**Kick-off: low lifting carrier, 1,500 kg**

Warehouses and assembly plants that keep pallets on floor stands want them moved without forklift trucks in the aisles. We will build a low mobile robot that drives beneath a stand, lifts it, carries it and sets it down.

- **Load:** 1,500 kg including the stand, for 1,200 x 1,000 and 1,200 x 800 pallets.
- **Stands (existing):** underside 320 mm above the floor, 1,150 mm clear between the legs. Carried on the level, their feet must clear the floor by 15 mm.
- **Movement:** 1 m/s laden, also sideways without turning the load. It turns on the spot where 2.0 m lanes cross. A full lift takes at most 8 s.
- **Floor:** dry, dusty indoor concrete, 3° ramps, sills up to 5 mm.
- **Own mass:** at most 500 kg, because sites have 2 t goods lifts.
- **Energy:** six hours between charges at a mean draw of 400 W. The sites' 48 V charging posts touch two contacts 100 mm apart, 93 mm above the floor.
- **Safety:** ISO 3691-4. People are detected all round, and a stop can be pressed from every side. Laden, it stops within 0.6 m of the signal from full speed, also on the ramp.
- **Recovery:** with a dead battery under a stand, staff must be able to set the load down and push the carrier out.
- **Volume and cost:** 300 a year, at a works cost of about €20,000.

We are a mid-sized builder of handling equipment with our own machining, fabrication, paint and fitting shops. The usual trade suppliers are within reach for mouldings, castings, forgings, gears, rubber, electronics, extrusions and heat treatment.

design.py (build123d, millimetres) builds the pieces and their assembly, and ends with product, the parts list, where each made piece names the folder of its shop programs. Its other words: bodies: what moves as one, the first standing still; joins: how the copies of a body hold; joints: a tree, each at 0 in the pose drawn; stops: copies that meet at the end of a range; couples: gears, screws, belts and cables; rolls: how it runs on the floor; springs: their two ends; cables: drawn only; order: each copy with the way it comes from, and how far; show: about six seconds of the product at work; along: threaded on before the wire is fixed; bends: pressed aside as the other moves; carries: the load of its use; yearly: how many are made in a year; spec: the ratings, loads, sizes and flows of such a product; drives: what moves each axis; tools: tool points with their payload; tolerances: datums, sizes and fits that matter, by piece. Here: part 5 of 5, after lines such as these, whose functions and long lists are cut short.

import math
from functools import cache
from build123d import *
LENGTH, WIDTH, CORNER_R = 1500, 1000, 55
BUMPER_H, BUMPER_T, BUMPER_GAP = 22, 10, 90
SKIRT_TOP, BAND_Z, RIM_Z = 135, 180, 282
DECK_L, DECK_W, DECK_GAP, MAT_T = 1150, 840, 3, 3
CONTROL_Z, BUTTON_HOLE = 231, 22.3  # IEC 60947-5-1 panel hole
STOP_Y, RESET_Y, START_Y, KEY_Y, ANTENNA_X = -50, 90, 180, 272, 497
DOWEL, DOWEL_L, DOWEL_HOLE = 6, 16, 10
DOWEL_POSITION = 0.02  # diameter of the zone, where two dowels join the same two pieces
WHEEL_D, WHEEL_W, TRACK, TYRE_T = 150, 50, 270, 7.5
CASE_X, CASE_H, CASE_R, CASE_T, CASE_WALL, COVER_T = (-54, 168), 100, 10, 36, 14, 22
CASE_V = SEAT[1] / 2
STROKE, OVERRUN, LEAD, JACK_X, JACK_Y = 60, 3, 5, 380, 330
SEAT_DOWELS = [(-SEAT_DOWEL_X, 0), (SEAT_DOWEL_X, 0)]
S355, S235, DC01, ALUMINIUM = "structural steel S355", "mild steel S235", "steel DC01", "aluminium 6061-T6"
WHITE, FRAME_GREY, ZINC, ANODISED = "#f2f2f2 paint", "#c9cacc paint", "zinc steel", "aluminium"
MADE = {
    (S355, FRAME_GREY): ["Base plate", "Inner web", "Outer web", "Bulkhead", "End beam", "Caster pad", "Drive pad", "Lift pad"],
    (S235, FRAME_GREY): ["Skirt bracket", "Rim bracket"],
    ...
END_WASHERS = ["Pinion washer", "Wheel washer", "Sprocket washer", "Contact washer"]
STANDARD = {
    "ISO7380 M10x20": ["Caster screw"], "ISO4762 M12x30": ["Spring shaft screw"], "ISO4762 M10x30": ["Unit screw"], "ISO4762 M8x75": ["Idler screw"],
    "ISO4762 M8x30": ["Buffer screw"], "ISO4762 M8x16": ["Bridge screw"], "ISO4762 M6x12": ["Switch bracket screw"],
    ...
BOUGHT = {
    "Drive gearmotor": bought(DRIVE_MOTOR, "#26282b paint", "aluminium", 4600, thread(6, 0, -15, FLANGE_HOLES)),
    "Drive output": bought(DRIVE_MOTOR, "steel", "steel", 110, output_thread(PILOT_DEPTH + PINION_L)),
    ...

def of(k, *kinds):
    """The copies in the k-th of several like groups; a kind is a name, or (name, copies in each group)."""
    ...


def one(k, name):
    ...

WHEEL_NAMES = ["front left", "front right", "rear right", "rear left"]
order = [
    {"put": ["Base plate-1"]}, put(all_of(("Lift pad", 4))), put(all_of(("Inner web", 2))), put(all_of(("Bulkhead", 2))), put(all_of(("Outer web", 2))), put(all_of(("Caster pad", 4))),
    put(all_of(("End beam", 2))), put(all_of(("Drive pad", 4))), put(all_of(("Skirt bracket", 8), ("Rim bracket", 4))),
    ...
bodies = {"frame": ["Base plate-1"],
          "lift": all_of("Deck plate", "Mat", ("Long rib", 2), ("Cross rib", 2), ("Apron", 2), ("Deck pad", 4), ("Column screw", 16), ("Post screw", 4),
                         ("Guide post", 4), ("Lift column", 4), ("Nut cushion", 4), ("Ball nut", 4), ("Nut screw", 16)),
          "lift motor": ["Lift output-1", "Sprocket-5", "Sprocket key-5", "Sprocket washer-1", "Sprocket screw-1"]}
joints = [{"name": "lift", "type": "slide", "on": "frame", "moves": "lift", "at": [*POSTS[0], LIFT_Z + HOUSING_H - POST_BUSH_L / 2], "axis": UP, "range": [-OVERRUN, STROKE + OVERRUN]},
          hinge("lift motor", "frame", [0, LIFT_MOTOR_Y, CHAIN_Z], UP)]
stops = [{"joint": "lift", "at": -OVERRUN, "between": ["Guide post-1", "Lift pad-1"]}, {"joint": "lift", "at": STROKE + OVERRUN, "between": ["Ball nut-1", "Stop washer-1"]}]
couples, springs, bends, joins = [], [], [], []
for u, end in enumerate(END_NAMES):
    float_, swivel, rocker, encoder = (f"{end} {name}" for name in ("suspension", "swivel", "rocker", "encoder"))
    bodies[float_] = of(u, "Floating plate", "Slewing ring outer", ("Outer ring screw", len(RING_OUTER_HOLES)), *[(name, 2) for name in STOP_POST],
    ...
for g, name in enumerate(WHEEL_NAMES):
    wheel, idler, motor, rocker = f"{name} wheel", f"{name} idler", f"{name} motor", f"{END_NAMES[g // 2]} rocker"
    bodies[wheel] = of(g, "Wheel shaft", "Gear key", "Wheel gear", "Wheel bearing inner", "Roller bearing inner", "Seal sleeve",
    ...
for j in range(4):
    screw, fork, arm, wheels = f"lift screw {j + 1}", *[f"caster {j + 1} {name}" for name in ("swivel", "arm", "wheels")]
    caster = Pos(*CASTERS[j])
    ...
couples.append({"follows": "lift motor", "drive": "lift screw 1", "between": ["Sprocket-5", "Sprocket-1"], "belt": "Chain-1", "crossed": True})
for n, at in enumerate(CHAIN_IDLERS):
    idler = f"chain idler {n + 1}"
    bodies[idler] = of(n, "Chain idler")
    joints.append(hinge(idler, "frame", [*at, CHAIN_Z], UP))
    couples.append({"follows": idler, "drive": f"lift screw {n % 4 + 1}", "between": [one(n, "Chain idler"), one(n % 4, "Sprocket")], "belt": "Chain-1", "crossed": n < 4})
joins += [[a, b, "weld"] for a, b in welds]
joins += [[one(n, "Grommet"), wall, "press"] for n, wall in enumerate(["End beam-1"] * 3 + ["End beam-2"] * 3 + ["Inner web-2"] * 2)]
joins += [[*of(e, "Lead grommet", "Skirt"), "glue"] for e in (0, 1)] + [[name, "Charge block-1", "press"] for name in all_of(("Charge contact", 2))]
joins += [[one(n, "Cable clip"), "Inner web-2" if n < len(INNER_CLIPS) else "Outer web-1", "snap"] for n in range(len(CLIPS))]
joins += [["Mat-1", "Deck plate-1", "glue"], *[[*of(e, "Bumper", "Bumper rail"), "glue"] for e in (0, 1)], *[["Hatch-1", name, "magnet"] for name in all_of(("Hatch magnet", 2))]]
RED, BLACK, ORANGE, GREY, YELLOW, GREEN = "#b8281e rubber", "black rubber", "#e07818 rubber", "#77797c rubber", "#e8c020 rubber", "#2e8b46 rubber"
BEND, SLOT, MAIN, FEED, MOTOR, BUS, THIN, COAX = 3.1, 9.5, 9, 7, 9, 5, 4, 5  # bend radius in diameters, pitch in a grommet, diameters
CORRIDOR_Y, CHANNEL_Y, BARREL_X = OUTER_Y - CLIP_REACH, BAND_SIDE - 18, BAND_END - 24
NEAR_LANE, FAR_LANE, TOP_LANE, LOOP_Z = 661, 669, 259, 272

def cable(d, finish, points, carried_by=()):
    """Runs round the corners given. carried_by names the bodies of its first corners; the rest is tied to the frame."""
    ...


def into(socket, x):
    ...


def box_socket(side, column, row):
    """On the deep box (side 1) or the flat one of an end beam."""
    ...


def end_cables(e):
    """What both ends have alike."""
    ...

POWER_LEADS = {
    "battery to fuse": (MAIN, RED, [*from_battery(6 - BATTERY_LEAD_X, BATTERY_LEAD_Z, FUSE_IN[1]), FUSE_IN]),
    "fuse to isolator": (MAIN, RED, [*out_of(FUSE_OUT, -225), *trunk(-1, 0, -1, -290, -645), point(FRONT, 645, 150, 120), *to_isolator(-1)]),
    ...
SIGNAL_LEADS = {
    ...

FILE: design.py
    "front antenna": (COAX, BLACK, [(9 - ANTENNA_X, -CHANNEL_Y, CONTROL_Z), (50 - ANTENNA_X, -CHANNEL_Y, CONTROL_Z), (120 - ANTENNA_X, -CHANNEL_Y - 8, 185),
                                    (705, -CHANNEL_Y - 8, 185), (705, -130, 185), (705, -130, LOOP_Z), (680, -320, LOOP_Z), *into(box_socket(-1, 1, 0), 660)])}

# Rails
#   48 V, 125 A: battery > main fuse > isolator > contactors 1 and 2 in series > distribution block (25 mm2).
#   48 V, 37 A rated and 100 A peak: distribution block > each wheel driver (10 mm2, fused 50 A). 10 A and 20 A peak: the lift driver (2 x 1.5 mm2, fused 16 A).
#   48 V, 40 A: charge contacts > diode > contactor 3 > the battery's first charge input, and back from the block (10 mm2). The diode keeps the pads dead even if the contactor welds.
#   48 V, 16 A: service socket > the battery's second charge input (2 x 2.5 mm2). A hand charger there wakes a pack that has cut off, with nothing else running.
#   24 V, 6 A: converter, fed through its 7.5 A fuse from ahead of the contactors > J2 of both IO boards, which hand it on with the CAN bus. 3.3 V, 0.1 A: made on each IO board.
#     The key works the converter's remote on/off, through J1 and J2 of the front board: with the key off, nothing draws from the battery.
#   24 V, 2 A: J5 of the front board, or a rescue battery on the service socket > brake release > each driver's release input. It acts only while it is held, and the contactors are open.
#     Held one way it frees the wheels, for a second person to push. Held the other way it lets the deck sink against the dynamic brake, which needs no supply:
#     1,500 kg drive the rotor with 0.34 Nm, and 1.15 ohm a phase at 0.127 Nm/A hold it to 700 rpm, 2.3 mm/s, with 2.7 A and 25 W.
# Loads and inputs
#   Wheel motors with brakes and encoders: the wheel driver of their end, one 13 mm hybrid torsion cable each (4 x 2.5 mm2, brake and encoder pairs, 360 degrees a metre each way).
#   Lift motor with brake and encoder: lift driver, 9 mm hybrid cable (4 x 1 mm2) through the dynamic brake, whose coil the driver feeds by a pair in that cable.
#   Lift switches and inertial sensor: lift driver, green cables.
#   Swivel encoders: IO board J12, green. Lamps: J7 and J9. Speaker and floor camera: J11. Computer: J4. Wheel drivers' logic: J6.
#     The supply (J2, Micro-Fit), brake release (J5, VH) and safety edge (J10, PH) each have a plug of their own series; plugs that are alike have the same pins.
#   Stop buttons, reset, start, key and screen: the cover box of their end, and from there one lead to J1. Antennas: a 50 ohm coaxial lead each to the network switch.
#   Stop buttons, reset and start (J1), scanners (J8) and safety edges (J10) go through J3 of their IO board to the safety controller.
#   The brake release's two monitor contacts go straight to it, by a yellow lead. While either is open, it keeps the contactors off and refuses a reset.
#   It reads safe speed from the drivers and safe angle from the swivel encoders over CANopen Safety, and picks one of each scanner's eight field sets
#     by three pairs of lines (J3 to J8): fast and slow for ahead, back and sideways, under a rack, and docking; the last two hold the speed to 0.3 m/s.
#   It drops contactors 1 and 2 and the drivers' safe torque off; the brakes then close by their springs.
#   Computer: battery's CAN, contactor 3, and the network switch, which it also powers, with both scanners' data. There is no fan.
#   A lead drawn as one cable has all its cores: those of the contactors carry both channels and the feedback contacts
cables = [*end_cables(0), *end_cables(1), *[cable(*lead) for lead in (*POWER_LEADS.values(), *SIGNAL_LEADS.values())]]

# Wheel: 2.39 Nm x 10 x 2 x 0.9 = 43 Nm at 150 rpm, 1.18 m/s. Lift: 1.27 Nm x 25 x 0.9 on a 5 mm lead at 0.82 = 29 kN at 10 mm/s.
# The deck stops by its motor's encoder at 0 and 60, and is held there by the brake; the lift switches home it and back the encoder up.
# The hard stops lie 3 mm further out, and are not met in service.
drives = [{"joint": f"{name} wheel", "by": of(g, "Drive gearmotor", "Drive output"), "rated": 43, "peak": 110, "speed": 900, "brake": True} for g, name in enumerate(WHEEL_NAMES)]
drives.append({"joint": "lift", "by": ["Lift gearmotor-1", "Lift output-1"], "rated": 28000, "peak": 56000, "speed": 10, "brake": True})


def dowel_holes(*heights):
    """A pair is spotted, drilled and reamed in one set-up, and gauged, so that both dowels enter."""
    return [{"at": [x, y, z], "size": "H7", "position": DOWEL_POSITION} for z in heights for x, y in SEAT_DOWELS]


tolerances = {"Motor seat": {"general": "ISO 2768-mK", "features": dowel_holes(*[s * (CASE_V - DOWEL_HOLE / 2) for s in (-1, 1)])},
              "Gear case": {"general": "ISO 2768-mK", "features": dowel_holes(CASE_WALL / 2)}}


def steer(angle):
    """Both units swivel on the spot: the wheels of each run against each other."""
    turn = angle * TRACK / WHEEL_D
    return {"front swivel": angle, "rear swivel": angle, **{f"{name} wheel": turn if "left" in name else -turn for name in WHEEL_NAMES}}


product = {
    "name": "Low lifting warehouse carrier",
    "yearly": 300,
    "pieces": {
        **{name: {"folder": name.lower().replace(" ", "_"), "material": material, "finish": finish} for (material, finish), names in MADE.items() for name in names},
        **{name: {"folder": "end_washer", "material": S355, "finish": ZINC} for name in END_WASHERS},
        **{name: {"bought": size} for size, names in STANDARD.items() for name in names},
        **BOUGHT},
    "bodies": bodies,
    "joins": joins,
    "joints": joints,
    "stops": stops,
    "couples": couples,
    "springs": springs,
    "bends": bends,
    "drives": drives,
    "tools": [{"on": "Mat-1", "at": [0, 0, RIM_Z + MAT_T], "payload_kg": 1500}],
    "rolls": {"along": [1, 0, 0], "wheels": [*[[f"{name} wheel", one(g, "Tyre")] for g, name in enumerate(WHEEL_NAMES)],
                                             *[[f"caster {c + 1} wheels", one(c, "Caster wheels")] for c in range(4)]]},
    "tolerances": tolerances,
    "carries": [{"on": ["Mat-1"], "newtons": 14715}],
    "cables": cables,
    "order": order,
    "show": [{"move": {"roll": -500}, "seconds": 1.1}, {"move": {"lift": STROKE}, "seconds": 1.3}, {"light": True, "seconds": 0.2},
             {"move": steer(90), "seconds": 0.8}, {"move": steer(0), "seconds": 0.8}, {"move": {"roll": -1000}, "seconds": 1.1}, {"move": {"lift": 0}, "seconds": 1.3}],
    "spec": {"size": [LENGTH + 2 * BUMPER_T, WIDTH + 2 * BUMPER_T, RIM_Z + MAT_T], "grams": 460000, "volts": 48, "watts": 400, "run_hours": 6},
}
